**Hand-over after the visit to the provincial plant-protection service**

The service is tendering for electric four-rotor crop sprayers. Its county crews treat terraces and wet fields where a tractor bogs down, and the work is now done with knapsacks. The contract is for 300 aircraft a year.

What they asked for:

- Carry 30 litres (30 kg) of mix, and hover with it for 0.12 h, about 7 minutes, on 11 kW.
- Lift at least 1.5 times the loaded weight for a few seconds, for gusts and pull-ups.
- Weigh no more than 80 kg at take-off, even if a crew fills the tank to the brim.
- Spray at least 7 L/min, over a swath of 5 m or more from 2.5 m up.
- Travel standing on a trailer, in a space 2.0 m by 2.0 m, with nothing taken off.

The crews already own packs and chargers, so the aircraft must take their pack. It has 14 cells, 53.2 V and 30 Ah, and gives 240 A steadily and 540 A for 10 s. It measures 300 × 140 × 170 mm, weighs 11.5 kg, and has its socket at one end and a 42 mm handle at the other. One person in gloves must change it without tools, and the aircraft must not start unless it is fully home.

It works in spray mist and rain and is hosed down every evening. County workshops have hand tools only, and must be able to replace a damaged arm.

The tender goes to the lowest price that passes. The ceiling is 38,000 yuan without the pack, so our works cost should stay near 26,000.

We are a small metal and plastics maker. We have no carbon-laminating shop, so laminate would be bought in. Our moulds for hollow ware take no loose inserts or rings.

## Design

**Weight and thrust**

My first estimate is 38 kg empty, with the pack. I size the aircraft for 42 kg, because metal arms and plates may add to that. With 30 kg of mix it takes off at 72 kg, so each rotor hovers on 72 × 9.81 / 4 = 177 N. Frame and drive are designed for 330 N a rotor.

**One-metre propellers in a two-metre space**

The power limit sets the propeller. With discs 1,000 mm across, ideal hover power is T^1.5 / √(2ρA) = 1.7 kW a rotor. A real one should need about 8 N m at 2,650 rpm, or 2.2 kW. Four take 8.9 kW at the shafts, and about 11 kW from the pack. Ideal power goes inversely with diameter, so 800 mm propellers would need nearly 14 kW and miss the hover time.

The motors stand 985 mm from the centre, 1,393 mm apart, which leaves 393 mm between discs. The discs sweep 2.39 m, too much for the trailer. Folding arms would need four hinges that carry the arm's full bending moment. Folding only the blades is enough: they lie inward over the arms, and the aircraft then measures about 1.77 m over its nozzles by 1.53 m. The arms stay plain tubes.

**Where 30 kg of liquid and an 11.5 kg pack go**

A pack behind the tank would sit about 390 mm off centre. Its 44 N m would make each rear rotor carry 32 N more than each front one, and a tank moved forward would balance that at only one level of fill. I put the pack in a well in the middle of the tank. The well also divides the liquid's free surface.

The pack slides in from the rear between acetal guides, under two tie bars, onto a floating plug. Two buffers, each squeezed 2 mm at 15 N/mm, press it back on a spring latch with 60 N. A switch lets the aircraft arm only when the latch pin is fully up.

The tank is rotationally moulded HDPE with a 3.5 mm wall. A blow mould is hard to pay for at 300 a year. Since our moulds take no inserts, bought bosses are spin-welded to the closed wall, and the necks are moulded with the tank and threaded on the router. Eight bosses hang it from two bent rails, so each carries 300 / 8 = 38 N of mix. Four posts carry the rails.

**Arms that hold 330 N at their ends**

The lift acts 731 mm beyond the outer clamp's face: 330 × 0.731 = 241 N m. The arm is 44.45 mm tube with a 1.6 mm wall, in 6061-T6. Its section modulus is 2,230 mm³, so the stress is 108 MPa against a yield of about 240. Carbon of the same section would save 0.8 kg on all four arms, about 1 % of take-off weight. The price aim decides for aluminium.

Each arm sits in two split clamps 83 mm apart, between a 3.04 mm lower and a 2.66 mm upper plate. Four milled webs close the plates into a box. One key bolt keeps the arm in and the rotor upright. Its 3.8 mm point enters a 3.9 mm hole in the tube's upper wall only, so leads and hose have the bore to themselves.

The aircraft stands on two bent loops of 25.4 mm tube. They are bolted into steel sockets under the outer clamps.

**Direct drive**

At 330 N a rotor needs about 15.2 N m. The motor is a bought frameless outrunner set, rated at 9 N m and 17 peak, so there is no gearbox. At 0.095 N m/A, hover takes 85 A a phase and 330 N takes 160 A; the controller is rated at 120 A, and 200 A peak. The shaft runs in two 6002 bearings, for which 330 N is a light load. Hover draws 11,000 / 53.2 = 207 A from the pack, inside its 240 A down to 46 V; the sag is to be measured.

**Blades that fold and still hold their pull**

I estimate a blade at 115 g, with its centre of mass 225 mm from the shaft. At 3,450 rpm it pulls 0.115 × 0.225 × 361² = 3.4 kN. The eye is 24 mm wide and 15 mm deep round a 12 mm bore, about 180 mm², so the pull alone makes 19 MPa. With bending I estimate 20 MPa in hover and 33 at full thrust. I allow 27 MPa steadily in the 30 % glass-filled nylon. Full thrust lasts only seconds, but its 33 MPa has no limit of its own yet, and these sums leave out the stress peak at the bore, fatigue and heat. They must be worked out before release, and the eye enlarged if it fails.

Moulding suits 2,400 blades a year and keeps to the price. The root is cored from below into three ribs that fade into the aerofoil, because a solid root 15 mm deep would void. A hardened 10 mm pivot holds it in double shear between a milled 7075 hub and a strap.

**Spraying through the downwash**

A wide boom would break the trailer limit. Four short bars hang under the motors instead, each with two twin nozzle bodies, and the downwash spreads the spray. Two bought diaphragm pumps give 4 L/min each. Sixteen tips rated 0.6 L/min at 3 bar pass 8 L/min at 3 × (0.5 / 0.6)² = 2.1 bar.

Each bar hangs on a bonded rubber sleeve with 18 mm free. It gives way to a knock, and doesn't load the arm's twisting mode with its full inertia.

**Leads, hoses and water**

Each arm carries two 8 AWG supply leads, a signal cable and an 8 mm hose, with a lamp lead in the pod. Leads and hoses pass the floor in sealing grommets, and most of these are slit so that a plug can go through first. Foam closes the canopy round arms and camera. The speed controllers are potted under gasketed covers, the distribution board is varnished after soldering with its contacts masked, and four 12 mm holes drain the floor.

**Made by a small shop**

Plates, rails and bay walls are laser cut, and bent where needed, without dies of their own. Canopy and bay cover are vacuum formed over one tool each. The pod base starts as its own extrusion, because 1,200 a year share one section; slots and bores are milled. Spray bars and lids are moulded and welded together.

**Order of building and repair**

The lower plate gets its webs, board, bay cover and flowmeters. The tank, with pumps and battery bay, is screwed up under it. The upper plate, loops and finished arms follow, then the hatch with the avionics, canopy, propellers and pack.

To change an arm, take off canopy and hatch, unplug the leads, undo the key bolt and slacken four clamp bolts. The hose is the slow part. Its tee sits inside the bay cover, above the tank, so the hose has to be freed at the spray bar and drawn out of the arm.

**Check against the brief**

- 30 L and 30 kg: met. I estimate 34 L to the brim.
- 0.12 h on 11 kW: not shown. At 72 kg an estimated torque gives the full 11 kW, and 1.32 of 1.6 kWh. If a rotor needs over 8 N m at 177 N, the blade must change. Brim-full it needs about 12 kW and misses, so the tank needs a 30 L mark, which isn't in the model yet. To be tested.
- 1.5 times the weight: I expect 300 N a rotor, which is 1.7 times, or 1.6 brim-full. That takes about 510 of the pack's 540 A, too close for an estimate, so a current limit has to be set. To be tested.
- 80 kg: not shown. I estimate 72 kg, and 42 + 34 = 76 brim-full, but 4 kg is little to spare on a guess. The pieces' weights must be added up. To be weighed.
- 7 L/min: met, 8 by the pumps' and tips' ratings.
- 5 m swath: to be tested.
- Trailer space: met, 1.77 by 1.53 m with blades folded inward. Nothing locks the rotors, so four red straps, not in the model yet, must tie the folded blades to their arms for the journey.
- The crews' pack, without tools, with a start interlock: met for size, latch and switch. The plug's place and contacts are assumed, and must be matched to a crew's pack. Handling in gloves is to be tried.
- Rain, mist and hosing: to be tested.
- Arm change with hand tools: met for structure and leads. The hose is to be tried and timed.
- Cost: not costed. Quotes and hours must be summed against 26,000 yuan. Aluminium for carbon, moulded blades, stock tube and formed covers serve it.

Some weak spots remain. No blade has been spun or fatigued yet. One that breaks could kill, so blades on their hubs must pass overspeed and fatigue tests behind a guard before the first flight; a stronger root, if they fail, would add weight. The metal frame costs weight. Losing one rotor brings the aircraft down. The tender asks for four rotors, so the crews' instructions keep everyone 40 m clear, and 80 m on ground below the starting point. The flight controller holds the aircraft to 7 m/s, and to 10 m above its starting point, which must be the lowest ground that it flies over. As it sprays from 2.5 m up, terraces more than 7.5 m above that point need a new start higher up. Once it tips past 60°, the controller stops the other three rotors. I allow half a second for that, in which they can push the empty aircraft 6 m, and up to 7 + 3 × 300 / 42 × 0.5 = 18 m/s. It then falls for √(2 × 10 / 9.81) = 1.4 s and goes 25 m further, 31 m in all. To ground 40 m below the start it falls for √(2 × 50 / 9.81) = 3.2 s, and lands 6 + 18 × 3.2 = 64 m away. A thrown blade may fly farther, as it leaves at about 0.225 × 361 = 81 m/s. Its range must be worked out, the clear distance set by it, and the service asked whether crews can keep it. There is no separate stop button: the radio's stop command halts rotors and pumps, and the pack's switch or drawing the pack cuts the power. The pack is reached between discs 393 mm apart, so the flight controller is set to act by itself when the radio link is lost. On the ground it stops the rotors at once; in the air it stops the pumps, comes straight down and then stops the rotors.

Besides the points above, two things hold up the release. The blade tests are still missing: their speeds, cycles and guard have to be worked out, and the model below doesn't have them. The controller's settings have to be tried, first with the blades off.

design.py (build123d, millimetres) builds the pieces and their assembly, and ends with product, the parts list, where each made piece names the folder of its shop programs. Its other words: bodies: what moves as one, the first standing still; joins: how the copies of a body hold; joints: a tree, each at 0 in the pose drawn; after: joints that move first; holds_by: the pair that keeps a setting, or hand, or load; stops: copies that meet at the end of a range; cables: drawn only; order: each copy with the way it comes from, and how far; show: about six seconds of the product at work; comes_out: pulls right out; bends: pressed aside as the other moves; carries: the load of its use; yearly: how many are made in a year; spec: the ratings, loads, sizes and flows of such a product; drives: what moves each axis; tools: tool points with their payload; balances: it walks, flies, swims or balances. Part 1 of 4:

FILE: design.py
"""Crop-spraying quadcopter, 30 litre class. Front is +x; the rotors stand in a square X."""

import math
from functools import cache

from build123d import *


# ---- Layout
MOTOR_R, ARM_Z = 985, 582
ARM_ANGLES = (45, 135, 225, 315)
ARM_NAMES = ("front left", "rear left", "rear right", "front right")
QUADRANTS = ((1, 1), (-1, 1), (-1, -1), (1, -1))
HANDS = (1, -1, 1, -1)  # 1 turns clockwise, seen from above
SIDES = (1, -1)
CLEAR = {3: 3.4, 4: 4.5, 5: 5.5, 6: 6.6}  # ISO 273, medium
PITCH = {3: 0.5, 4: 0.7, 5: 0.8, 6: 1.0}  # ISO 261, coarse
CLINCH = {3: (4.2, 6.3, 1.5), 5: (6.4, 8.7, 2.0)}  # self-clinching nuts: shank, body, height
SINK = {4: 9, 5: 11.2}  # ISO 10642 heads
LEAD_IN, PILOT_FIT = 0.5, 0.1
STANDING, HANGING = (Align.CENTER, Align.CENTER, Align.MIN), (Align.CENTER, Align.CENTER, Align.MAX)

# ---- Canopy
CANOPY_Z, CANOPY_WALL, CANOPY_DRAFT, CANOPY_CORNER = 553, 2, 3, 7
CANOPY_PLAN = [(188, 62), (227, 186), (186, 227), (0, 188), (-186, 227), (-227, 186), (-208, 134), (-208, 90), (-185, 61)]  # left half
PEAK, CHEEK, BROW = (98, 80, 685), (90, 104, 666), (185, 60, 625)
NOSE_IN, NOSE_OUT, TAIL_OUT = (224, 184, 619), (184, 224, 622), (-184, 224, 624)
SCOOP_RIM, SCOOP_FLOOR, SCOOP_DEPTH = [(-60, 50), (-230, 97)], (-78, 38), 6
ANTENNA_X, ANTENNA_Z, ANTENNA_POCKET, ANTENNA_D, ANTENNA_H = 54, 664, 58, 52, 16
ANTENNA_BOLTS, ANTENNA_LEAD, ANTENNA_SEAL_T, ANTENNA_SEAL = 32, 12, 1, 0.8
ARM_NOTCH, NOTCH_R = 46, 280
CAMERA_W, CAMERA_TOP, CAMERA_CHAMFER, CAMERA_GAP, CAMERA_BACK, CAMERA_FRONT = 110, 602, 9, 1, 158, 191
CAMERA_EYE_Z, CAMERA_LAMP_Y, CAMERA_BOLTS = 580, 37, (169, 40)
CAMERA_SEAL_X, CAMERA_SEAL = 182, (7, 1.5)  # width and thickness of the foam in the gap
CANOPY_SCREW_X, CANOPY_SCREW_Z = 118, 571

# ---- Centre frame, all of it
FLOOR_T, PLATE, CLAMP_H, CLAMP_GAP, CLAMP_W, CLAMP_L, CLAMP_BOLT = 3.04, 2.66, 24.8, 1, 72, 20, 30
FLOOR_Z, DECK_Z = ARM_Z - CLAMP_H, ARM_Z + CLAMP_H  # the inner faces of the two plates
BELLY_Z, DECK_TOP = FLOOR_Z - FLOOR_T, DECK_Z + PLATE
CLAMP_R, CLAMP_PIN = (161, 244), 20
KEY_R, KEY_HOLE, KEY_PIN, KEY_LEAD_IN, KEY_RELIEF, KEY_HEAD = 182, 3.9, 3.8, 0.6, 1.3, (7.938, 4)  # one bolt's point enters the tube's upper wall: it keeps the arm in, and the rotor's axis upright
SPRING_PIN, SPRING_PIN_OUT = (3, 8), 2.5
SEAL_GAP, SEAL_W, COLLAR_D, COLLAR_BORE, COLLAR_T, COLLAR_R, COLLAR_DROP = 2.3, 3, 52, 43.4, 4, 285.5, 25.6
DECK_WAIST, DECK_ARM, DECK_END = 128, 39, 257
TRUSS_AT, TRUSS_T, TRUSS_BOLTS, TRUSS_THREAD, TRUSS_PLAY = 120, 7.938, (28, 74), 8.5, 0.5  # four webs close the two plates into a box
TRUSS_POST, TRUSS_CHORD, TRUSS_STRUT, TRUSS_R = 9, 5, 4, 3.5
HATCH_AF, HATCH_LID, HATCH_T = 168, (200, 224, 30), 1.52  # the board lifts out through it
HATCH_BOLTS = [(sx * x, sy * y) for sx, sy in QUADRANTS for x, y in ((92, 34), (60, 104))]
HATCH_TOP = DECK_TOP + HATCH_T
DECK_WINDOWS, WINDOW_D = [(s * 62, 0) for s in SIDES], 42
DRAIN_R, DRAIN_D = 182, 12  # four of them pass a pump's whole flow before it stands as high as the board
BRACKET_T, BRACKET_W, BRACKET_FOOT, BRACKET_H, BRACKET_R, BRACKET_BOLTS = 1.9, 24, 26, 24, 2, (18, 6)
BOARD_AF, BOARD_T, BOARD_LIFT, BOARD_BOLTS = 160, 2, 8, [(x, y) for x in (-66, 66) for y in (-26, 26)]
BOARD_Z = FLOOR_Z + BOARD_LIFT
SOCKET_R, SOCKET_PINS, PIN_HOLE = 58, 16, 4.5
TERMINAL_X, TERMINAL_Y, TERMINAL_PINS, TERMINAL_HOLE, TERMINAL_ROWS = -52, 13, 4.2, 2.7, 3
TERMINAL, TERMINAL_THREAD, RING_LUG, RING_LUG_BARREL, RING_LUG_Z = (18, 18, 10), 9, (14, 2.5), (11, 10, 28), 6  # the barrel's diameter, start and end, and the height of its axis
ARM_PLUG_D, ARM_PLUG_L, ARM_PLUG_NOSES, ARM_PLUG_DEPTH, ARM_PLUG_GRIP = 12, 20, (10, 8.5), 12, 0.04  # one for each pole, so that they pass the pod's cable bush
SOCKET, SOCKET_MOUTH = (30, SOCKET_PINS + 13, 14), 23
AUX_X, AUX_Y = 71, 71  # the plugs of the power module and of the two pumps
LEAD_X, LEAD_Y, LEAD_Z, LEAD_D, LEAD_HOLE, LEAD_TWISTS = -155, 5.25, 520, 9.5, 26, 1.5  # the battery's two leads lie side by side
HOSE_X, HOSE_Y, HOSE_D, PUMP_LEAD_D, SIGNAL_D = 12, 134, 8, 4.5, 3
PUMP_HOLE, COMMAND_HOLE, LEVEL_HOLE, DATA_HOLE, LATCH_HOLE = (-104, 168), (-85, 175), (-66, 183), (-146, 40), (-146, -40)
SIGNAL_Z = 538  # the signal leads run so high under the floor
GROMMET_HOLE, GROMMET_LIP = 14, (2, 1.4)  # a lead's plug passes the bare hole; its slit grommet goes in afterwards
AERIAL_AT, AERIAL_D, AERIAL_L, AERIAL_STUD = (-176, 100), 10, 42, 10
AVIONICS = {"flight controller": ((0, 0), (74, 48, 18)), "power module": ((50, 74), (54, 40, 14)), "CAN hub": ((-62, 74), (64, 48, 15)), "radio": ((0, -82), (72, 56, 18))}
PAD, PAD_T = (48, 36), 1.5

# ---- Arms
ARM_D, ARM_WALL, ARM_START, ARM_END = 44.45, 1.6, 145, 44  # 1 3/4 inch tube; its end lies ARM_END past the motor
ARM_SEAT, ARM_SEAT_L = 44.3, 116  # the end that enters the pod is ground
WIRE_X, WIRE_HOLE, HOSE_HOLE = -52, 22, 14
ARM_BUSH, BUSH_GRIP = (38, 12, 44), 0.08  # bore, length and flange of the bush in the tube's inner end
WIRE_BUSH, HOSE_BUSH, BUSH_FLANGE_T, BUSH_ROOM = (20, 9, 26), (12, 17, 20), 1, 0.5  # bore, length and flange; they reach through the tube's wall
PIN_X, PIN_D, PIN_L, PIN_HOLE_D, PIN_GRIP = (-16, -2), 3, 6, 3.1, 0.02

# ---- Pod: x runs outward from the motor's axis, z up from the arm's axis
POD_IN, POD_OUT, POD_W, POD_CORNER = -108, 52, 70, 7
BARREL_D, BARREL_BORE, BARREL_IN, WEB_W = 52, ARM_SEAT + 0.05, -68, 30
SHELF_Z, SHELF_TOP = 24, 28
GASKET_T, GASKET_W, REBATE_H, REBATE_W = 1.5, 2.2, 1.2, 2.5  # the cover's rim and bosses seat on metal
KEEL_W, KEEL_Z, SLIT = 20, -37, 3.2
SLOT_X, SLOT_W, SLOT_TOP = (-35, 21), 5.6, 10
PINCH_X, PINCH_Z = (-55, 30), -30
KEEL_NOTCH, KEEL_EYE = (36, 46), (-13.5, 3)  # the keel ends at the notch; a lug beyond it takes the lens's screws
WITNESS_X, WITNESS_D, WITNESS_DIP = 41, 3, 10  # the tube shows in these holes once it is home
COVER_TOP, COVER_ROOF, COVER_WALL, COVER_BOSS, POCKET_R = 53, 4, 4.5, 13, 5
COVER_BOLTS, COVER_THREAD = [(x, y) for x in (-102, -28, 46) for y in (-30, 30)], 9.5
PILOT_D, MOTOR_BOLT_CIRCLE = 38, 56
PHASE_D, PHASE_HOLE, PHASE_R, PHASE_ANGLES = 6.3, 10, 40, (-21, 0, 21)  # 8 AWG; each hole passes its lead's plug
BULLET_Z, BULLET_PIN, BULLET_SLEEVE = 33, (8, 14), (9.6, 24)
PLUGGING = (25, 30)  # the cover is held so far inboard and up while the phases are plugged
ESC_X, ESC_W, ESC_H, ESC_EAR, ESC_BOLTS = (-91, -33), 44, 19.5, (10, 4), [(-96, 14), (-96, -14)]
THERMAL_PAD, THERMAL_PAD_X = (32, 38, 2), -72
LENS_D, LENS_TIP, LENS_L, LENS_WALL, LENS_SPIGOT, LENS_BORE = 50, 38, 28, 2, 4.4, 41.4
LENS_TAB, LENS_THREAD, LENS_BOLTS = 4.5, 7, [(y, -31) for y in (-5.8, 5.8)]
LENS_RIB, LENS_RIB_TOP, LENS_DISH = (2, 1.4), (21.5, 24), (12, 0.6)  # a rib's width at its foot and its top; radius and height of its top
LAMP_D, LAMP_T, LAMP_PLUG, LENS_SEAL, LENS_SEAL_GAP = 44, 1.6, 10, (38, 3), 2

# ---- Motor
BELL_D, BELL_Z, BELL_TOP, BELL_EDGE, BELL_PILOT = 128, 64, 107, (9, 3), (32, 2)
VENTS, VENT_Z, VENT_H, VENT_CUTTER, VENT_DEPTH = 12, 94.5, 3.5, 25, 4.5
BELL_BORE, BELL_ROOF, BELL_PAD, BELL_NOSE = 122, 102.5, (58, 99), 20
RING_D, RING_BORE, RING_Z, RING_TOP, MAGNETS = 124, 112, 71, 93, 42
PUTTY = (2, 4, 25)  # thickness, height and angle of the balancing putty
STATOR_D, STATOR_BORE, STATOR_Z, STATOR_TOP, TEETH, DOWEL_R = 111, 44, 73, 91, 36, 26
BEARING_BORE, BEARING_D, BEARING_W, BEARING_LAND, BEARING_Z = 15, 32, 9, 20.4, (54, 84)  # 6002-2RS
CARRIER_D, CARRIER_FLANGE, CARRIER_NECK, CARRIER_BORE, CARRIER_PILOT = 68, 64, 60, 28, 2.5
BEARING_SEAT, BEARING_SLIDE = BEARING_D - 0.02, BEARING_D + 0.02  # N7 below, where the lift is taken; G7 above, where the ring floats
PRELOAD_SPRING = (31.5, 26.5, 2)  # as fitted
CARRIER_TOP = BEARING_Z[1] + BEARING_W
SHAFT_HEAD, SHAFT_PLAY, SHAFT_SHORT, SPACER_D, RETAINER_T = (20, 2), 0.01, 0.5, 19, 3

# ---- Propeller hub: x runs from pivot to pivot, z up from the bell's top
HUB_T, HUB_RING, HUB_BOLT_CIRCLE, HUB_EAR, HUB_BOSS, HUB_BOSS_H, HUB_FILLET = 4, 42, 48, 11, 20, 8.5, 3.5
POST_X, POST_SIZE, POST_CORNER = 27, (8, 16), 2
STRAP_T, STRAP_WINDOW, STRAP_EYE = 3.42, (14.5, 14, 11), 8
PIVOT_R, PIVOT_FLANGE = 47, (13, 2)
PIVOT_D, PIVOT_SEAT, PIVOT_FIT, PIVOT_BORE, PIVOT_SINK = 10, 2.5, 0.03, 5.3, SINK[5]  # a hard bush in double shear, for an ISO 10642 M5 screw
LINER_D, LINER_PLAY, LINER_GRIP = 12, 0.03, 0.08  # ISO 3547 wrapped bush 10 x 12 x 15
WASHER_D, WASHER_T, WASHER_NIP = 19, 1, 0.02

# ---- Blades: x runs out from the pivot, y toward the leading edge
# The aerofoil lies above the middle of its eye and rises to the tip, so that its pull takes most of the lift's moment off the pivot
BLADE_HEEL, BLADE_SHOULDER, BLADE_KINK, BLADE_TIP = 4, 16, 118, 452
LEADING_EDGE = [(BLADE_HEEL, 10, 0), (BLADE_SHOULDER, 20, 1), (BLADE_TIP, 45, 13)]  # straight from the shoulder to the tip
TRAILING_EDGE = [(BLADE_HEEL, -9, 0), (BLADE_SHOULDER, -11, -2), (BLADE_KINK, -39, -18), (BLADE_TIP, 17, 9)]
BLADE_T = [(BLADE_HEEL, 5), (BLADE_SHOULDER, 5.2), (BLADE_KINK, 5.8), (BLADE_TIP, 3)]
BLADE_EDGE, BLADE_CAMBER, BLADE_SWING, TIP_R = 0.9, 0.04, 2.2, 6
ROOT_W, ROOT_END, ROOT_TOP, ROOT_DRAFT, ROOT_EDGE = 24, 35, 3.5, 1, 0.5
ROOT_T = 15
ROOT_UNDER = ROOT_T - ROOT_TOP
GATE_LAND = 0.1  # a flat behind the eye, where the gate is cut off
ROOT_WALL, ROOT_ROOF, ROOT_POCKET_EYE = 3, 3, 17  # the root is cored from below
SIDE_RIB, MIDDLE_RIB = (3.5, 1), (4, 8)  # width, and the radius in which it meets the eye's wall
RIB_LEVEL, RIB_SLOPE, RIB_END = 30, 6, 150  # the ribs are level to this span, then fade into the blade's underside
POST_H = HUB_BOSS_H + ROOT_T + 2 * WASHER_T
PIVOT_L = POST_H + STRAP_T - HUB_BOSS_H + PIVOT_SEAT
FOLD = (-113.9, 99.7)  # toward the trailing and the leading edge, until the root meets the hub's post

# ---- Spray bars: z up from the pod's keel, then from the bar's top
STEM_X, STEM_BOLT, BAR_ANGLE = -3, 16.5, 48
STEM_FLANGE, STEM_NECK, STEM_RIM, STEM_SLEEVE = (43, 18), (41, 2.5), 12, (25, 72)
STEM_SEAT, STEM_SPIGOT, STEM_BORE = (7.5, 7), 15.7, 9  # the screws' counterbore, the spigot and the hose's way
BOND_L, BOND_GROOVES, BOND_GROOVE = 18, (4, 11), (3, 1)  # the sleeve is rubber, bonded over a core at each end
STEM_D, STEM_WALL, STEM_L, NUB_DROP = 19.05, 1.6, 120, 30
BAR_W, BAR_H, BAR_WALL, BAR_KNEE, BAR_SLOPE, BAR_DROP, BAR_DRAFT = 25, 11, 2.5, 131, 50, 33, 1
NOZZLE_X, NOZZLE_BOSS, NOZZLE_THREAD = 141, (20, 8), (14, 1.5, 9)  # M14x1.5
LID_SPIGOT, LID_BORE, LID_PORT = 26, 8.8, 10  # cored, then reamed for the fitting's O-ring
FITTING_COLLAR, FITTING_NOSE, FITTING_BARB, FITTING_BORE, FITTING_PLAY = (14, 2), (9.9, 12), (6, 7.5, 14), 4.5, 0.5
O_RING, O_RING_GROOVE, O_RING_DEPTH = 1.5, (7.6, 2), 8
TONGUE_T, TONGUE_H, WELD_SHEAR = 1.4, 2, 0.25  # a shear joint all round, which melts this far into the trough's wall
FORK_Z, FORK_ANGLE, BRANCH_D, BRANCH_L, NOZZLE_BORE = 37, 45, 15, 41, 6
NOZZLE_CAP, NOZZLE_WINGS = (30, 24, 29), 44

# ---- Tank
TANK_WALL, TANK_R, TANK_BLEND = 3.5, 14, 3
TANK_FRONT, TANK_REAR, TANK_Y = 228, -240, 259
TANK_TOP, TANK_SHOULDER, TANK_BELT, TANK_CHIN, SHOULDER_RUN = 495, 468, 292, (268, 300), (20, 25)  # the chin at the front and at the rear; the shoulder's run at the ends and at the sides
TANK_CORNERS, CHEEK_BLEND = ((184, 60), (-142, 98)), 40  # x and radius of the round corners; the front ones stand out as cheeks
SCALLOP_APEX, SCALLOP_SPLAY, SCALLOP_NOSE, SCALLOP_COVE = ((188, 176), (-168, 174)), 14, 25, 8  # the corners give way to the legs
DOME_AT, DOME_Z, DOME_R = ((152, 162), (-132, 150)), 352, 135  # the floor of each scallop
SUMP, SUMP_Z = 62, 118
WELL_X, WELL_Y, WELL_R, WELL_EDGE = (-105, 150), 190, 22, 7  # the battery's well, open at the top
WELL_Z, WELL_COVE, WELL_DRAFT = 245, 13, 1
PORCH_X, PORCH_Y, PORCH_TOP, PORCH_R = -79, 138, 460, 14  # the way into the well from the rear, open below
STEP_Z, STEP_W, STEP_DEPTH, STEP_SLOPE, STEP_COVE = 436, 262, 5, 55, 6
DIMPLE_X, DIMPLE, PUMP_DIMPLE_AT, PUMP_DIMPLE = -194, (22, 66, 5), 50, (36, 64, 5)
FILLER_W, FILLER_IN, FILLER_OUT, FILLER_TOP, FILLER_CHIN, FILLER_ROOT, FILLER_Y, FILLER_R = 120, 280, 388, 534, 425, 352, 334, 7
DUCT_TOP, LUG_W, LUG_Z, LUG_X = 490, 120, 174, (75, 232)
NECK_D, NECK_H, NECK_DRAFT, NECK_MOUTH, NECK_EDGE = 85, 24, 1.5, 60, 7
NECK_PITCH, NECK_TURNS, NECK_ROOT, NECK_GROOVE, NECK_THREAD = 6, 4, 83.2, 2.1, 19  # a coarse closure thread 85 x 6, which ends so far down the neck; it is milled, as the mould has no loose rings
CAP_D, CAP_H, CAP_WALL, CAP_RIBS, CAP_RIB, CAP_SLEEVE, CAP_VENT = 111, 26, 2.5, 24, 5, 21, 5
CAP_BEAD, CAP_FLANK, CAP_TURNS, CAP_PLAY = (1, 0.9), 30, 1.25, (0.2, 0.05)  # the thread's crest and height, low enough to strip off its core; its play across and along
CAP_SEAL, CAP_SEAL_GAP, CAP_SEAT, SLEEVE_T = (67, 82, 4), 2.7, (81.2, 1), 2
PUMP_AT, PUMP_LIFT, PUMP_HEAD, PUMP_MOTOR = 110, 41, (62, 40, 52), (44, 62)  # down the slope from the belt
PUMP_FEET, MOUNT_D, MOUNT_H, MOUNT_STUD, FOOT_T = [(x, y) for x in (-30, 30) for y in (46, 82)], 13, 10, 8, 3
BOSS_D, BOSS_T, BOSS_AF, BOSS_H = 34, 4, 16, 11
INSERT_D, INSERT_L, INSERT_WAIST, INSERT_FLANGE, INSERT_THREAD = 9, 9.5, (7.5, 3), (13, 1), 9.5
BOSS_TOP = BOSS_H + INSERT_FLANGE[1]
RAIL_BOSS_X, RAIL_BOSS_Z = (-70, -25, 25, 70), 468  # from the bay's middle; the tank hangs in shear by the well's side walls, level with the rated fill
OUTLET_AT, LEVEL_AT, OUTLET_X, OUTLET_HOLE, OUTLET_LIFT = 228, 212, 56, 17, 20
BUSH_BORE, OUTLET_D, OUTLET_BARB = 12, 13, 14.4  # the fitting swells its rubber bush, and its barb hooks behind it

# ---- Battery bay: it hangs from the lower plate into the tank's well, and the pack slides in from the rear. Above the tank, a cover shrouds it
BAY_X, BAY_Y, BAY_T, BAY_R = (-95, 135), 85, 1.9, 2  # BAY_Y is the inside of its walls
BAY_MID = sum(BAY_X) / 2
BAY_FLANGE, BAY_FLANGE_L, BAY_RELIEF, BAY_BOLT_Y, BAY_WINDOW = 30, 200, 5, 104, (150, 110, 20)
HANGER_X, ROOF_BOLT_X, TIE_X, DRIVER_HOLE = 77, 63, 70, 11  # each way from the bay's middle
HANGERS, ROOF_BOLTS = ([(BAY_MID + sx * x, sy * BAY_BOLT_Y) for sx, sy in QUADRANTS] for x in (HANGER_X, ROOF_BOLT_X))
BULKHEAD_Z, BULKHEAD_FLANGE, BULKHEAD_BOLT, BULKHEAD_BOLT_Z = (280, 550), 23, 13, (295, 415, 535)
POSTS, POST_AF, POST_THREAD = [(sx * 68, sy * 163) for sx, sy in QUADRANTS], 11.112, 13
RAIL_Z, RAIL_L, RAIL_DROP, RAIL_RISE, RAIL_R = 450, 200, 21, 28, 3
RAIL_WINDOWS, RAIL_WINDOW_Y = [(0, 72), *((s * 72, 24) for s in SIDES)], (97, 146)  # middle and width of each
TRAY_X, TRAY_W, TRAY_CORNER, TRAY_Z = (-226, 135), 230, 10, WELL_Z + 12
TRAY_TOP = TRAY_Z + PLATE
TRAY_WINDOWS, TRAY_WINDOW = [(x, 0) for x in (-130, -35, 60)], (78, 72, 12)
RAMP_L, RAMP_ANGLE, RAMP_R = 14, 30, 3  # the tray's rear edge is turned down
SKID, SKID_X, SKID_Y = (320, 20, 1.5), -62, 52
BATTERY, BATTERY_X, BATTERY_R, BATTERY_EDGE, BATTERY_TRAVEL = (300, 140, 170), -50, 10, 3, 360
BATTERY_Z, BATTERY_FRONT, BATTERY_BACK = TRAY_TOP + SKID[2], BATTERY_X + BATTERY[0] / 2, BATTERY_X - BATTERY[0] / 2
HANDLE, HANDLE_BAR, HANDLE_Z = (42, 116, 22), 12, 110
OVERTRAVEL, BUFFER, BUFFER_STUD, BUFFER_AT = 3, (20, 35), 6, (45, 50)  # two buffers press the pack back on its latch; it can go this much further in
PLUG, PLUG_FLANGE, PLUG_NOSE, PLUG_Z, PLUG_PLAY, PLUG_BOLT = (66, 40), (96, 24, 8), (17, 50, 24), 125, 0.2, 40
GUIDE_T, GUIDE_PLAY, GUIDE_TOE, GUIDE_FLARE = 15.88, 0.6, (14, 48), (52, 15)
GUIDE_BOLTS = [(x, (BATTERY[1] / 2 + BAY_Y) / 2) for x in (-160, -30, 70)]
TIE_D, TIE_PLAY, TIE_THREAD = 12.7, 1, 13  # two bars hold the pack down
TIE_Z = BATTERY_Z + BATTERY[2] + TIE_PLAY + TIE_D / 2
LATCH_PIN, LATCH_CATCH, LATCH_STROKE, LATCH_SWITCH = (14, 12), 9, 10, (10, 20, 18)
LATCH_FLANGE, LATCH_BOLT, LATCH_BODY, LATCH_KNOB = (24, 46, 5), 17, (24, 30), (28, 14)
LATCH_X = BATTERY_BACK - LATCH_PIN[0] / 2
METER_X, METER_L, METER_D, METER_FOOT, METER_SPACER, METER_BOLTS = -46, 52, 24, 17, 20, (-12, 12)
METER_Z = BELLY_Z - METER_SPACER - METER_FOOT
SHROUD_X, SHROUD_Y, SHROUD_R, SHROUD_PANEL = (-106, 147), 149, (14, 40), (8, 160, 8)  # the cover's block at its top, and the radii of its rear and front corners; its front panel's reach, width and radius
BRIM_X, BRIM_Y, BRIM_R, BRIM_Z, BRIM_HOLE = (-116, 166), 198, (12, 25), TANK_TOP + 1.5, 14  # its brim closes the well, and the posts pass through it
SHROUD_WALL, SHROUD_DRAFT, SHROUD_EDGE, SHROUD_COVE, SHROUD_LIP = 2.2, 3, 5, 2, 5.5
SHROUD_BOLTS, SHROUD_EAR, SHROUD_EAR_R = [(x, s * y) for x, y in ((50, 136), (-94, 60)) for s in SIDES], 9, 7
SHROUD_PORTS = [(0, LEAD_Z, 25), *((s * y, z, 15) for y, z in ((HOSE_Y, METER_Z), (DATA_HOLE[1], SIGNAL_Z)) for s in SIDES)]  # y, z and size: leads and risers leave by its rear wall

# ---- Landing loops: in the loop's plane, y rises from the feet
LEG_D, LEG_WALL, LEG_BEND, LEG_SPLAY = 25.4, 2.4, 57, 11
LEG_Y, LEG_X, LEG_FOOT, LEG_HUMP, LEG_HUMP_X = 279, 369, 289, 76, 55
LEG_KNEE, LEG_LEAN, LEG_TOE, LEG_HUMP_ANGLE = 336, 41, 46, 38
SHOE_T, SHOE_PLAN, SHOE_VENT = 4.76, [(281, 22), (256, 38), (231, 38), (194, 9)], (256, 6)
SHOE_HOLES, SHOE_BOLT_R = [(CLAMP_R[1], s * CLAMP_BOLT) for s in SIDES], 202  # tapped for the outer clamp's bolts; a third screw goes up into the floor
LEG_SOCKET_D, LEG_SOCKET_WALL, LEG_SOCKET_L, LEG_BOLT, LEG_BOLT_HOLE, LEG_SHORT = 28.575, 1.5, 50, 34, 5.2, 14


def sin(angle):
    return math.sin(math.radians(angle))


def cos(angle):
    return math.cos(math.radians(angle))


def tan(angle):
    return math.tan(math.radians(angle))


def both_sides(half):
    """A whole outline from its left half."""
    return [*half, *((x, -y) for x, y in reversed(half))]


def flip(point, sx=1, sy=-1):
    return (point[0] * sx, point[1] * sy, *point[2:])


def profile(plane, corners, inset=0, radius=0):
    """A closed sketch through the corners, drawn in by inset, with rounded corners."""
    with BuildSketch(plane) as sketch:
        Polygon(*corners, align=None)
        if inset:
            offset(amount=-inset, kind=Kind.INTERSECTION)
        if radius:
            fillet(sketch.vertices(), radius)
    return sketch.sketch


def facet(a, b, c, inset=0):
    """The plane through three points, facing up, sunk by inset."""
    normal = (Vector(b) - Vector(a)).cross(Vector(c) - Vector(a)).normalized()
    normal = normal if normal.Z > 0 else -normal
    return Plane(Vector(a) - normal * inset, z_dir=normal)


def above(*planes):
    """A cutter: all that lies over each of the planes."""
    block = Solid.make_box(1200, 1200, 900, Plane((-600, -600, 0)))
    for plane in planes:
        block = block.split(plane, keep=Keep.TOP)
    return block


def spin(*corners, mode=Mode.ADD):
    """Revolves the outline (radius, z) about Z."""
    revolve(profile(Plane.XZ, corners), Axis.Z, mode=mode)


def bore(d, depth, *places):
    """Holes that go down from each place; the floor is flat."""
    with Locations(*places):
        Cylinder(d / 2, depth, align=HANGING, mode=Mode.SUBTRACT)


def drilled_depth(d, depth):
    """How far the tap drill's full diameter goes for a thread of this depth."""
    return depth + 3 * PITCH[d]


def tapped(d, depth, *places):
    """Blind threads that go down from each place, with the tap drill's hole beyond them."""
    core, end = (d - PITCH[d]) / 2, drilled_depth(d, depth)
    hole = Solid.revolve(profile(Plane.XZ, [(0, 0), (d / 2, 0), (d / 2, -depth), (core, -depth), (core, -end), (0, -end - core / tan(59))]).face(), 360, Axis.Z)
    with Locations(*places):
        add(hole, mode=Mode.SUBTRACT)


def creases(part):
    """The edges where two faces meet at an angle."""
    sides = {}
    for face in part.faces():
        for edge in face.edges():
            sides.setdefault(edge, []).append(face.normal_at(edge @ 0.5))
    return [edge for edge, normals in sides.items() if normals[0].get_angle(normals[-1]) > 5]


def lead_in(d, *places):
    """Chamfers the mouth of the bore that goes down from each place."""
    with Locations(*places):
        Cone(d / 2 - LEAD_IN, d / 2 + LEAD_IN, 2 * LEAD_IN, align=HANGING, mode=Mode.SUBTRACT)


def facing(at, way):
    """A place whose z points the given way."""
    return Plane(at, z_dir=way).location


def on_circle(d, count, start=45):
    return [(d / 2 * cos(start + 360 * k / count), d / 2 * sin(start + 360 * k / count)) for k in range(count)]


def turned_by(angle, point):
    x, y, *rest = point
    return (x * cos(angle) - y * sin(angle), x * sin(angle) + y * cos(angle), *rest)


UP, DOWN = (0, 0, 1), (0, 0, -1)

# ================================================================ Canopy


def roof(inset=0):
    return facet(PEAK, flip(PEAK), TAIL_OUT, inset)


@cache
def canopy_core():
    """The canopy's facets, all sunk by the radius of its blends."""
    inset, skirt = CANOPY_CORNER, 20
    with BuildPart() as form:
        extrude(profile(Plane.XY.offset(CANOPY_Z - skirt), both_sides(CANOPY_PLAN), inset), PEAK[2] - CANOPY_Z + skirt, dir=UP)
        draft([f for f in form.faces() if abs(f.normal_at().Z) < 0.1], Plane.XY.offset(CANOPY_Z), CANOPY_DRAFT)
        split(bisect_by=roof(inset), keep=Keep.BOTTOM)
        forehead = facet(PEAK, flip(PEAK), BROW, inset)
        temples = [facet(*(flip(p, 1, s) for p in (PEAK, BROW, NOSE_IN)), inset) for s in SIDES]
        add(above(forehead, *temples), mode=Mode.SUBTRACT)
        for s in SIDES:
            peak, cheek, nose, tail = (flip(p, 1, s) for p in (PEAK, CHEEK, NOSE_OUT, TAIL_OUT))
            flank = facet(cheek, nose, tail, inset)
            add(above(flank, facet(peak, cheek, tail, inset)), mode=Mode.SUBTRACT)
            add(above(flank, facet(peak, cheek, nose, inset)), mode=Mode.SUBTRACT)
        # Scoop in the rear of the roof
        height = lambda x, sunk: PEAK[2] + (x - PEAK[0]) * (PEAK[2] - TAIL_OUT[2]) / (PEAK[0] - TAIL_OUT[0]) - sunk
        (rim_front, rim_rear), floor_front = [(x, y, height(x, 0)) for x, y in SCOOP_RIM], (*SCOOP_FLOOR, height(SCOOP_FLOOR[0], SCOOP_DEPTH))
        banks = [facet(*(flip(p, 1, s) for p in (rim_front, rim_rear, floor_front)), inset) for s in SIDES]
        add(above(roof(inset + SCOOP_DEPTH), facet(rim_front, flip(rim_front), floor_front, inset), *banks), mode=Mode.SUBTRACT)
        # Level pocket for the antenna, open to the rear
        with BuildPart(mode=Mode.SUBTRACT) as pocket:
            with BuildSketch(Plane.XY.offset(ANTENNA_Z - inset)):
                with Locations((ANTENNA_X / 2 - 10, 0)):
                    SlotCenterToCenter(ANTENNA_X + 20, ANTENNA_POCKET + 2 * inset)
            extrude(amount=30, taper=-8)
            fillet(pocket.edges().group_by(Axis.Z)[0], inset + 2)
    return form.part


def canopy_form(inset, below=0):
    """The canopy as a solid: its outside at inset 0, the forming tool at the wall's thickness."""
    with BuildPart() as form:
        add(canopy_core())
        offset(amount=CANOPY_CORNER - inset)
        split(bisect_by=Plane.XY.offset(CANOPY_Z - below), keep=Keep.TOP)
    return form.part


def canopy_screws():
    """A plane on the outside of each side wall, facing out, where the canopy is screwed to its bracket."""
    (x0, y0), (x1, y1) = CANOPY_PLAN[3], CANOPY_PLAN[2]
    out = Vector(y0 - y1, x1 - x0, 0).normalized()
    at = Vector(CANOPY_SCREW_X, y0 + (y1 - y0) * CANOPY_SCREW_X / x1, CANOPY_SCREW_Z) - out * (CANOPY_SCREW_Z - CANOPY_Z) * tan(CANOPY_DRAFT)
    normal = out * cos(CANOPY_DRAFT) + Vector(0, 0, sin(CANOPY_DRAFT))
    ways = [Vector(flip(tuple(normal), *q)) for q in QUADRANTS]
    return [Plane(flip(tuple(at), *q), x_dir=Vector(0, 0, 1).cross(way), z_dir=way) for q, way in zip(QUADRANTS, ways)]


def camera_outline(gap=0):
    w, top, c = CAMERA_W / 2 + gap, CAMERA_TOP + gap, CAMERA_CHAMFER
    return [(-w, CANOPY_Z - 5), (w, CANOPY_Z - 5), (w, top - c), (w - c, top), (c - w, top), (-w, top - c)]


def make_canopy():
    with BuildPart() as canopy:
        add(canopy_form(0))
        add(canopy_form(CANOPY_WALL, 5), mode=Mode.SUBTRACT)
        for angle in ARM_ANGLES:
            with BuildSketch(Plane(Rot(0, 0, angle) * Plane.YZ.offset(NOTCH_R).location)):
                with Locations((0, ARM_Z - 20)):
                    SlotCenterToCenter(40, ARM_NOTCH, rotation=90)
            extrude(amount=20, mode=Mode.SUBTRACT)
        extrude(profile(Plane.YZ.offset(175), camera_outline(CAMERA_GAP)), 20, dir=(1, 0, 0), mode=Mode.SUBTRACT)
        with Locations((ANTENNA_X, 0, ANTENNA_Z)):
            Cylinder(ANTENNA_LEAD / 2, 10, mode=Mode.SUBTRACT)
            with GridLocations(0, ANTENNA_BOLTS, 1, 2):
                Cylinder(CLEAR[3] / 2, 10, mode=Mode.SUBTRACT)
        with Locations(*canopy_screws()):
            Cylinder(CLEAR[3] / 2, 10, mode=Mode.SUBTRACT)
    return canopy.part


# ================================================================ Tank


def slope(side):
    """The funnel's side as a plane that faces out; its y runs down the slope from the belt."""
    down = Vector(0, side * (SUMP - TANK_Y), SUMP_Z - TANK_BELT).normalized()
    return Plane((0, side * TANK_Y, TANK_BELT), x_dir=(side, 0, 0), z_dir=Vector(side, 0, 0).cross(down))


def well(grown=0):
    """The room that the battery's bay hangs in; the upper half of the mould forms it."""
    lean = (TANK_TOP - WELL_Z + grown) * tan(WELL_DRAFT) - grown
    with BuildPart() as room:
        with BuildSketch(Plane.XY.offset(WELL_Z - grown)):
            with Locations((sum(WELL_X) / 2, 0)):
                RectangleRounded(WELL_X[1] - WELL_X[0] - 2 * lean, 2 * (WELL_Y - lean), WELL_R + grown)
        extrude(amount=TANK_TOP - WELL_Z + 20, taper=-WELL_DRAFT)
        fillet(room.edges().group_by(Axis.Z)[0], WELL_COVE + grown)
    return room.part


def porch_wall(z):
    """x of the well's rear wall at this height: there the two halves of the mould meet."""
    return WELL_X[0] + (TANK_TOP - z) * tan(WELL_DRAFT)


def porch(grown=0):
    """The room behind the well, under the bridge that joins the tank's two cheeks; the lower half of the mould forms it."""
    y, top = PORCH_Y + grown, PORCH_TOP + grown
    with BuildPart() as room:
        across = [(y + top * tan(WELL_DRAFT), 0), (y, top), (-y, top), (-y - top * tan(WELL_DRAFT), 0)]
        extrude(profile(Plane.YZ.offset(TANK_REAR - 20), across), PORCH_X - TANK_REAR + 20 + grown, dir=(1, 0, 0))
        fillet([e for e in room.edges() if e.center().Z > 1 and e.center().X > TANK_REAR], PORCH_R + grown)
    return room.part


def scallops(grown=0):
    """Each corner is lowered to a dome between two splayed flanks."""
    hollows, reach = [], 2 * DOME_R
    for s, (x, y), centre in zip(SIDES, SCALLOP_APEX, DOME_AT):
        splay = reach * tan(SCALLOP_SPLAY)
        flanks = [(x, y), (x + s * reach, y - splay), (x + s * reach, y + reach), (x - s * splay, y + reach)]
        with BuildPart() as hollow:
            extrude(profile(Plane.XY.offset(DOME_Z + 20), flanks, -grown, SCALLOP_NOSE + grown), reach, dir=UP)
            with Locations(Pos(*centre, DOME_Z) * Rot(90, 0, 0) * Rot(0, 0, -90)):
                Sphere(DOME_R - grown, mode=Mode.SUBTRACT)
            fillet([e for e in hollow.faces().filter_by(GeomType.SPHERE).edges() if e.center().Z > DOME_Z + 21], SCALLOP_COVE + grown)
        hollows += [hollow.part, hollow.part.mirror(Plane.XZ)]
    return hollows


def front_step(grown=0):
    """The front's upper tier stands back between the cheeks."""
    run = 4 * STEP_DEPTH
    with BuildPart() as step:
        for out in (-grown, run):
            margin = out * tan(STEP_SLOPE) + grown / cos(STEP_SLOPE)
            with BuildSketch(Plane.YZ.offset(TANK_FRONT - STEP_DEPTH + out)):
                with Locations((0, TANK_TOP)):
                    Rectangle(STEP_W + 2 * margin, 2 * (TANK_TOP - STEP_Z + margin))
        loft(ruled=True)
        fillet([e for e in step.edges() if e.center().X < TANK_FRONT + run / 2], STEP_COVE + grown)
    return step.part


def dimples(grown=0):
    """The recess in the roof's rear edge, and the one over each pump."""
    recesses = []
    for place, (long, wide, deep) in ((Pos(DIMPLE_X, 0, TANK_TOP), DIMPLE), *((slope(s).location * Pos(0, PUMP_DIMPLE_AT), PUMP_DIMPLE) for s in SIDES)):
        with BuildPart() as recess:
            with Locations(place * Pos(0, 0, -deep - grown)):
                Box(long + 2 * grown, wide + 2 * grown, 20, align=STANDING)
            fillet(recess.edges(), 3 + grown)
        recesses.append(recess.part)
    return recesses

def tank_plan(inset):
    (front, cheek), (rear, corner) = TANK_CORNERS
    with BuildSketch() as plan:
        with Locations(((front + rear) / 2, 0)):
            Rectangle(front - rear, 2 * (TANK_Y - inset))
        with Locations((rear, 0)):
            SlotOverall(2 * (TANK_Y - inset), 2 * (corner - inset), rotation=90)
        with Locations((front, 0)):
            Rectangle(2 * (TANK_FRONT - inset - front), 2 * (TANK_Y - cheek))
            with GridLocations(0, 2 * (TANK_Y - cheek), 1, 2):
                Circle(cheek - inset)
        fillet([v for v in plan.vertices() if abs(v.X - TANK_FRONT + inset) < 0.01], CHEEK_BLEND + inset)
    return plan.sketch


@cache
def tank_form(inset):
    """The tank as a solid: its outside at inset 0, the room inside at the wall's thickness."""
    with BuildPart() as vessel:
        extrude(tank_plan(TANK_R), TANK_TOP, dir=UP)
        across = [(SUMP, SUMP_Z), (TANK_Y, TANK_BELT), (TANK_Y, TANK_SHOULDER), (TANK_Y - SHOULDER_RUN[1], TANK_TOP)]
        extrude(profile(Plane.YZ, [*across, *((-y, z) for y, z in reversed(across))], TANK_R), 2 * TANK_Y, both=True, mode=Mode.INTERSECT)
        for s, x, chin in zip(SIDES, (TANK_FRONT, TANK_REAR), TANK_CHIN):
            split(bisect_by=facet((s * SUMP, 0, SUMP_Z), (s * SUMP, 1, SUMP_Z), (x, 0, chin), -TANK_R), keep=Keep.TOP)
            split(bisect_by=facet((x, 0, TANK_SHOULDER), (x, 1, TANK_SHOULDER), (x - s * SHOULDER_RUN[0], 0, TANK_TOP), TANK_R), keep=Keep.BOTTOM)
        offset(amount=TANK_R - inset)
    with BuildPart() as filler:
        duct = [(TANK_Y - 40, FILLER_ROOT), (FILLER_OUT, FILLER_CHIN), (FILLER_OUT, FILLER_TOP), (FILLER_IN, FILLER_TOP), (FILLER_IN, DUCT_TOP), (TANK_Y - 40, DUCT_TOP)]
        extrude(profile(Plane.YZ, duct, inset), FILLER_W / 2 - inset, both=True)
        fillet(filler.edges().filter_by(Axis.X).sort_by_distance((0, FILLER_IN, DUCT_TOP))[0], FILLER_R + inset)
        fillet(creases(filler.part), FILLER_R - inset)
    with BuildPart() as lug:
        with Locations((sum(LUG_X) / 2, 0, LUG_Z + inset)):
            Box(LUG_X[1] - LUG_X[0] - 2 * inset, LUG_W - 2 * inset, TANK_CHIN[0] + 12 - LUG_Z - 2 * inset, align=STANDING)
        fillet(lug.edges(), FILLER_R - inset)
        add(well(inset + 2), mode=Mode.SUBTRACT)
    with BuildPart() as ring:
        add(vessel.part)
        add([well(inset), porch(inset), front_step(inset), *scallops(inset), *dimples(inset)], mode=Mode.SUBTRACT)
        fillet(creases(ring.part), WELL_EDGE - inset)
    with BuildPart() as neck:
        foot = NECK_H + 2 * TANK_WALL
        spin((0, -inset), (neck_r(inset) - inset, -inset), (neck_r(foot) - inset, -foot), (0, -foot))
        fillet(neck.edges().sort_by(Axis.Z)[-1], NECK_EDGE - inset)
    with BuildPart() as form:
        add([ring.part, lug.part, filler.part, filler.part.mirror(Plane.XZ), *copies(neck.part, NECKS)])
        fillet(creases(form.part), TANK_BLEND + inset)
    return form.part


NECKS = [*(Pos(0, s * FILLER_Y, FILLER_TOP + NECK_H) for s in SIDES), Pos(0, 0, SUMP_Z - NECK_H) * Rot(180, 0, 0)]
PUMPS = [slope(s).location * Pos(0, PUMP_AT) for s in SIDES]
PUMP_NUTS = [pump * Pos(x, y) for pump in PUMPS for x, y in PUMP_FEET]
RAIL_WALL = WELL_Y - (TANK_TOP - RAIL_BOSS_Z) * tan(WELL_DRAFT)
RAIL_NUTS = [facing((BAY_MID + x, s * RAIL_WALL, RAIL_BOSS_Z), (0, -s * cos(WELL_DRAFT), sin(WELL_DRAFT))) for s in SIDES for x in RAIL_BOSS_X]
TANK_NUTS = RAIL_NUTS + PUMP_NUTS
OUTLETS = [slope(s).location * Pos(s * OUTLET_X, OUTLET_AT) for s in SIDES]
LEVEL_PORT = slope(1).location * Pos(-OUTLET_X, LEVEL_AT)


def neck_r(depth):
    return NECK_D / 2 + depth * tan(NECK_DRAFT)


def neck_thread():
    """The groove in a neck whose lip is z = 0, turn by turn."""
    with BuildPart() as turn:
        with BuildSketch(Plane.XZ):
            with Locations((NECK_ROOT / 2, 0)):
                Rectangle(NECK_GROOVE, NECK_GROOVE, align=(Align.MIN, Align.CENTER))
        sweep(path=Edge.make_helix(NECK_PITCH, NECK_PITCH, NECK_ROOT / 2), is_frenet=True)
    return copies(turn.part, [Pos(0, 0, k * NECK_PITCH - NECK_THREAD) for k in range(NECK_TURNS)])


def make_tank():
    """Its three necks are moulded with it, and threaded when their mouths are opened. No fastening passes through its wall."""
    grooves = [turn.moved(neck) for neck in NECKS for turn in neck_thread()]
    with BuildPart() as tank:
        add(tank_form(0))
        add(tank_form(TANK_WALL), mode=Mode.SUBTRACT)
        add(grooves, mode=Mode.SUBTRACT)
        bore(NECK_MOUTH, TANK_WALL + 1, *NECKS)
        bore(OUTLET_HOLE, TANK_WALL + 1, *OUTLETS, LEVEL_PORT)
    return tank.part


def cap_thread():
    """The bead in the cap's sleeve, half a turn short of the groove's end; the seal presses it against the groove's upper side."""
    (crest, high), (across, along), sunk = CAP_BEAD, CAP_PLAY, SLEEVE_T / 4
    depth = NECK_THREAD - NECK_PITCH / 2 - NECK_GROOVE / 2 + crest / 2 + (high - across) * tan(CAP_FLANK) + along
    r, z, foot = neck_r(depth) + across - high, -depth - CAP_SEAL_GAP, crest / 2 + (high + sunk) * tan(CAP_FLANK)
    with BuildPart() as bead:
        with BuildSketch(Plane.XZ):
            Polygon((r, z - crest / 2), (r + high + sunk, z - foot), (r + high + sunk, z + foot), (r, z + crest / 2), align=None)
        sweep(path=Edge.make_helix(NECK_PITCH, NECK_PITCH * CAP_TURNS, r, (0, 0, z), angle=-NECK_DRAFT), is_frenet=True)
    return bead.part.rotate(Axis.Z, 180)


def make_tank_cap():
    """z = 0 is the inside of its top. The neck's thread is moulded in its inner sleeve."""
    r, lean, seat, bead = CAP_D / 2, CAP_H * tan(1), CAP_SEAT[0] / 2, cap_thread()
    root, mouth = (neck_r(z - CAP_SEAL_GAP) + CAP_PLAY[0] for z in (CAP_SEAT[1], CAP_SLEEVE))
    with BuildPart() as cap:
        spin((0, CAP_WALL), (r - lean, CAP_WALL), (r, CAP_WALL - CAP_H), (0, CAP_WALL - CAP_H))
        fillet(cap.edges().sort_by(Axis.Z)[-1], 1.5)
        with BuildSketch(Plane.XY.offset(CAP_WALL - CAP_H)):
            with PolarLocations(r - 0.5, CAP_RIBS):
                Circle(CAP_RIB / 2)
        extrude(amount=CAP_H - 2, taper=2)
        spin((0, 0), (r - lean - CAP_WALL, 0), (r - CAP_WALL, CAP_WALL - CAP_H), (0, CAP_WALL - CAP_H), mode=Mode.SUBTRACT)
        spin((seat, 0), (mouth + SLEEVE_T, 0), (mouth + SLEEVE_T - lean, -CAP_SLEEVE), (mouth, -CAP_SLEEVE), (root, -CAP_SEAT[1]), (seat, -CAP_SEAT[1]))
        add(bead)
        bore(CAP_VENT, CAP_WALL, (0, 0, CAP_WALL))
    return cap.part


def make_ring(outer, inner, high):
    """A washer, gasket, sleeve or tube that stands on z = 0."""
    with BuildPart() as ring:
        Cylinder(outer / 2, high, align=STANDING)
        if inner:
            bore(inner, high, (0, 0, high))
    return ring.part


def make_cap_seal():
    return make_ring(CAP_SEAL[1], CAP_SEAL[0], CAP_SEAL[2])


def make_drain_seal():
    return make_ring(CAP_SEAL[1], 0, CAP_SEAL[2])


def make_strainer():
    r = NECK_MOUTH / 2 - 0.5
    with BuildPart() as basket:
        spin((0, -70), (r - 6, -70), (r, 0), (r + 3.5, 0), (r + 3.5, 1.5), (r - 1, 1.5), (r - 7, -69), (0, -69))
        with Locations((0, 0, -38)), PolarLocations(r - 3, 6):
            Box(12, 20, 48, mode=Mode.SUBTRACT)  # mesh panels
    return basket.part


def make_vent_valve():
    """Lets air in as the tank empties; its lips are drawn open."""
    r = CAP_VENT / 2
    with BuildPart() as valve:
        spin((r - 0.8, CAP_WALL + 0.6), (r + 0.7, CAP_WALL + 0.6), (r + 0.7, CAP_WALL), (r, CAP_WALL), (r, 0), (r + 2.5, 0), (r + 2.5, -1), (r, -8), (r - 0.8, -8))
    return valve.part


def make_tank_nut():
    """The blind insert in a boss. Its knurl is left out"""
    r, low, (waist, long), middle = INSERT_D / 2, BOSS_H - INSERT_L, INSERT_WAIST, BOSS_H - INSERT_L / 2
    with BuildPart() as nut:
        spin(
            (0, low), (r, low), (r, middle - long / 2), (waist / 2, middle - long / 2), (waist / 2, middle + long / 2), (r, middle + long / 2), (r, BOSS_H),
            (INSERT_FLANGE[0] / 2, BOSS_H), (INSERT_FLANGE[0] / 2, BOSS_TOP), (0, BOSS_TOP),
        )
        bore(5, INSERT_THREAD, (0, 0, BOSS_TOP))
    return nut.part


def make_tank_boss():
    """Driven by its hexagon until its wide foot melts into the tank."""
    with BuildPart() as boss:
        Cylinder(BOSS_D / 2, BOSS_T, align=STANDING)
        with BuildSketch():
            RegularPolygon(BOSS_AF / 2, 6, major_radius=False)
        extrude(amount=BOSS_H)
        add(make_tank_nut(), mode=Mode.SUBTRACT)
        bore(5, INSERT_THREAD, (0, 0, BOSS_TOP))
    return boss.part


def make_grommet(hole, inner, wall, leads=(0,)):
    """z = 0 is the outer face of the wall that it sits in; it has a bore at each y of leads."""
    lip, high = hole / 2 + GROMMET_LIP[0], GROMMET_LIP[1]
    with BuildPart() as grommet:
        spin((0, high), (lip, high), (lip, 0), (hole / 2, 0), (hole / 2, -wall), (hole / 2 + 0.8, -wall), (hole / 2, -wall - high), (0, -wall - high))
        bore(inner, wall + 2 * high, *((0, y, high) for y in leads))
    return grommet.part


def barbed_stem():
    """The side of a fitting in its tank bush, from the barb's tip up to the flange."""
    behind, lip = -TANK_WALL - GROMMET_LIP[1], GROMMET_LIP[1]
    return [(OUTLET_BARB / 2, behind - 0.6), (OUTLET_BARB / 2, behind), (OUTLET_D / 2, behind), (OUTLET_D / 2, lip), (9, lip)]


def make_outlet():
    """A hose elbow that points up the slope, with a strainer thimble inside the tank."""
    with BuildPart() as elbow:
        spin((0, -22), (4.5, -22), *barbed_stem(), (9, 4), (7, 4), (7, OUTLET_LIFT + 6), (0, OUTLET_LIFT + 6))
        with Locations(facing((0, 0, OUTLET_LIFT), (0, -1, 0))):
            Cylinder(5, 24, align=STANDING)
            Cylinder(3.5, 24, align=STANDING, mode=Mode.SUBTRACT)
        bore(7.5, OUTLET_LIFT + 26, (0, 0, OUTLET_LIFT + 4))
    return elbow.part


def make_level_sensor():
    with BuildPart() as sensor:
        spin((0, -16), (5, -11), *barbed_stem(), (9, 7), (4, 9), (4, 14), (0, 14))
    return sensor.part


FOOT_Z = BOSS_TOP + MOUNT_H


def make_pump():
    """On the tank's slope: y runs down it from the ports, z points away from it."""
    (wide, long, high), (d, length) = PUMP_HEAD, PUMP_MOTOR
    with BuildPart() as pump:
        with BuildSketch(Plane((0, -8, PUMP_LIFT), x_dir=(1, 0, 0), z_dir=(0, 1, 0))):
            RectangleRounded(wide - 16, high, 6)
        extrude(amount=long)
        with Locations((0, long / 2 - 6, PUMP_LIFT - 8)):
            Box(wide, long - 10, 22)
        with Locations((0, -8, PUMP_LIFT)), GridLocations(11, 0, 3, 1):
            Box(5, 7, high - 6)  # ribs of the valve cover
        with Locations(facing((0, long - 8, PUMP_LIFT), (0, 1, 0))):
            Cylinder(d / 2, length, align=STANDING)
        with Locations((0, 4, PUMP_LIFT + high / 2)):
            Cylinder(3, 7, align=STANDING)  # pressure adjuster
        with Locations(Pos(0, 2, PUMP_LIFT) * Rot(0, 90, 0)):
            Cylinder(6, wide + 24)
        with Locations(*(facing((s * (wide / 2 + 12), 2, PUMP_LIFT), (s, 0, 0)) for s in SIDES)):
            Cylinder(4, 16, align=HANGING, mode=Mode.SUBTRACT)
        for y in {y for _, y in PUMP_FEET}:
            with BuildSketch(Plane.XY.offset(FOOT_Z)):
                with Locations((0, y)):
                    SlotCenterToCenter(2 * PUMP_FEET[-1][0], MOUNT_D)
            extrude(amount=FOOT_T)
        bore(CLEAR[5], FOOT_T, *((x, y, FOOT_Z + FOOT_T) for x, y in PUMP_FEET))
    return pump.part


def make_pump_elbow():
    """Plugs into the pump's inlet along -z; its mouth points along +y."""
    with BuildPart() as elbow:
        spin((0, -14), (4, -14), (4, 0), (6.5, 0), (6.5, 19), (0, 19))
        with Locations(facing((0, 0, 12), (0, 1, 0))):
            Cylinder(5, 18, align=STANDING)
            Cylinder(2.8, 18, align=STANDING, mode=Mode.SUBTRACT)
        bore(6, 30, (0, 0, 16))
    return elbow.part


def make_pump_nipple():
    """Plugs into the pump's outlet along -z; its nut clamps the riser."""
    with BuildPart() as nipple:
        spin((3, -14), (4, -14), (4, 0), (6, 0), (6, 3), (8, 3), (8, 13), (7, 15), (3, 15))
    return nipple.part


def make_rubber_mount():
    with BuildPart() as mount:
        Cylinder(MOUNT_D / 2, MOUNT_H, align=STANDING)
        Cylinder(2.5, MOUNT_STUD, align=HANGING)
        bore(5, 6.5, (0, 0, MOUNT_H))
    return mount.part


# ================================================================ Landing loops

LOOPS = [Rot(0, 0, angle) * Pos(0, LEG_Y, LEG_D / 2) * Rot(90 + LEG_SPLAY, 0, 0) for angle in (0, 180)]
SHOE_Z = BELLY_Z - SHOE_T
LEG_TOP = (SHOE_Z - LEG_D / 2) / cos(LEG_SPLAY)  # where the centre line would meet the shoe
LEG_MITRE = math.degrees(math.acos(cos(LEG_LEAN) * cos(LEG_SPLAY)))


def leg_socket(loop, end):
    """z runs down the leg from the shoe; y is level, along the leg's bolt."""
    at = (loop * Pos(end * (LEG_X - (LEG_TOP - LEG_KNEE) * tan(LEG_LEAN)), LEG_TOP)).position
    way = (loop * Pos(end * LEG_X, LEG_KNEE)).position - at
    return Plane(at, x_dir=Vector(UP).cross(way).cross(way), z_dir=way).location


LEG_SOCKETS = [leg_socket(loop, end) for loop in LOOPS for end in (1, -1)]  # in the order of the arms
LEG_BOLT_HOLES = [LOOPS[0].inverse() * socket * Pos(0, 0, LEG_BOLT) * Rot(-90, 0, 0) for socket in LEG_SOCKETS[:2]]


def loop_corners():
    top = LEG_TOP - LEG_SHORT * cos(LEG_LEAN)
    front = [
        (LEG_X - (top - LEG_KNEE) * tan(LEG_LEAN), top),
        (LEG_X, LEG_KNEE),
        (LEG_X, (LEG_X - LEG_FOOT) * tan(LEG_TOE)),
        (LEG_FOOT, 0),
        (LEG_HUMP_X + LEG_HUMP / tan(LEG_HUMP_ANGLE), 0),
        (LEG_HUMP_X, LEG_HUMP),
    ]
    return [*front, *((-x, y) for x, y in reversed(front))]


def make_landing_loop():
    corners = loop_corners()
    with BuildPart() as loop:
        with BuildLine() as path:
            FilletPolyline(*corners, radius=LEG_BEND)
        with BuildSketch(Plane((*corners[0], 0), z_dir=Vector(corners[1]) - Vector(corners[0]))):
            Circle(LEG_D / 2)
            Circle(LEG_D / 2 - LEG_WALL, mode=Mode.SUBTRACT)
        sweep(path=path.wire())
        with Locations(*LEG_BOLT_HOLES):
            Cylinder(LEG_BOLT_HOLE / 2, 2 * LEG_D, mode=Mode.SUBTRACT)
    return loop.part


def make_leg_socket():
    with BuildPart() as socket:
        with Locations((0, 0, LEG_SOCKET_L)):
            Cylinder(LEG_SOCKET_D / 2, 2 * LEG_SOCKET_L, align=HANGING)
        bore(LEG_SOCKET_D - 2 * LEG_SOCKET_WALL, 2 * LEG_SOCKET_L, (0, 0, LEG_SOCKET_L))
        split(bisect_by=Plane((0, 0, 0), z_dir=(sin(LEG_MITRE), 0, cos(LEG_MITRE))), keep=Keep.TOP)
        with Locations(Pos(0, 0, LEG_BOLT) * Rot(90, 0, 0)):
            Cylinder(LEG_BOLT_HOLE / 2, 2 * LEG_SOCKET_D, mode=Mode.SUBTRACT)
    return socket.part


def make_leg_shoe():
    with BuildPart() as shoe:
        extrude(profile(Plane.XY, both_sides(SHOE_PLAN), radius=5), SHOE_T, dir=UP)
        bore(5, SHOE_T, *((x, y, SHOE_T) for x, y in SHOE_HOLES))
        bore(CLEAR[5], SHOE_T, (SHOE_BOLT_R, 0, SHOE_T))
        bore(SHOE_VENT[1], SHOE_T, (SHOE_VENT[0], 0, SHOE_T))
    return shoe.part


# ================================================================ Blades


CHORD_SPOTS = (0, 0.04, 0.15, 0.35, 0.6, 0.8, 1)
KNOTS = [math.sqrt(u) for u in CHORD_SPOTS]


def at_span(line, span):
    """Where a line of straight runs passes this span."""
    inner, outer = next((pair for pair in zip(line, line[1:]) if span <= pair[1][0]), line[-2:])
    return Vector(inner) + (Vector(outer) - Vector(inner)) * (span - inner[0]) / (outer[0] - inner[0])


def aerofoil(span):
    """Points on the upper and the lower face of one section of the blade, from the leading edge back."""
    lead, trail, thick = at_span(LEADING_EDGE, span), at_span(TRAILING_EDGE, span), at_span(BLADE_T, span).Y
    camber = BLADE_CAMBER * (lead.Y - trail.Y) if span > BLADE_SHOULDER else 0
    middle = [lead + (trail - lead) * u + (0, 0, 4 * camber * u * (1 - u)) for u in CHORD_SPOTS]
    halves = [BLADE_EDGE / 2 + (thick - BLADE_EDGE) / 2 * 2.6 * math.sqrt(u) * (1 - u) for u in CHORD_SPOTS]
    return [[at + (0, 0, s * half) for at, half in zip(middle, halves)] for s in SIDES]


def blade_section(span):
    upper, lower = aerofoil(span)
    return Face(Wire([Edge.make_spline(upper, parameters=KNOTS), Edge.make_line(upper[-1], lower[-1]), Edge.make_spline(lower, parameters=KNOTS), Edge.make_line(lower[0], upper[0])]))


def make_blade_bearing():
    """Steel-backed and lined with PTFE; it is pressed into the blade's root."""
    return make_ring(LINER_D + LINER_GRIP, PIVOT_D + LINER_PLAY, ROOT_T)


def under_camber(span, at):
    """All that lies under the middle of this span's section, drawn at x = at."""
    camber = [Vector(at, a.Y, (a.Z + b.Z) / 2) for a, b in zip(*aerofoil(span))]
    lead, trail = camber[0], camber[-1]
    corners = [trail, Vector(at, -150, trail.Z), Vector(at, -150, -100), Vector(at, 150, -100), Vector(at, 150, lead.Z), lead]
    return Wire([Edge.make_spline(camber, parameters=KNOTS), *(Edge.make_line(a, b) for a, b in zip(corners, corners[1:]))])


def under_blade(overrun=80):
    """All that lies under the blade's middle surface, and past both of its ends."""
    spans = [span for span, _ in BLADE_T]
    sections = [(BLADE_HEEL, -overrun), *zip(spans, spans), (BLADE_TIP, BLADE_TIP + overrun)]
    return Solid.make_loft([under_camber(*section) for section in sections], ruled=True)


def root_plan(end, inset=0):
    """An oval from the eye to this span."""
    with BuildSketch() as plan:
        with Locations(((end - ROOT_W / 2) / 2, 0)):
            SlotOverall(end + ROOT_W / 2 - 2 * inset, ROOT_W - 2 * inset)
    return plan.sketch


def root_channels():
    """The two channels between the ribs, from the eye's wall outward."""
    with BuildPart() as channels:
        with BuildSketch(Plane.XY.offset(-ROOT_UNDER)) as plan:
            Rectangle(RIB_END, ROOT_W - 2 * SIDE_RIB[0], align=(Align.MIN, Align.CENTER))
            Circle(ROOT_POCKET_EYE / 2, mode=Mode.SUBTRACT)
            Rectangle(2 * RIB_END, MIDDLE_RIB[0], mode=Mode.SUBTRACT)
            fillet(plan.vertices().group_by(Axis.X)[1], MIDDLE_RIB[1])
            fillet(plan.vertices().group_by(Axis.X)[0], SIDE_RIB[1])
        extrude(amount=ROOT_T, taper=ROOT_DRAFT)
    return channels.part
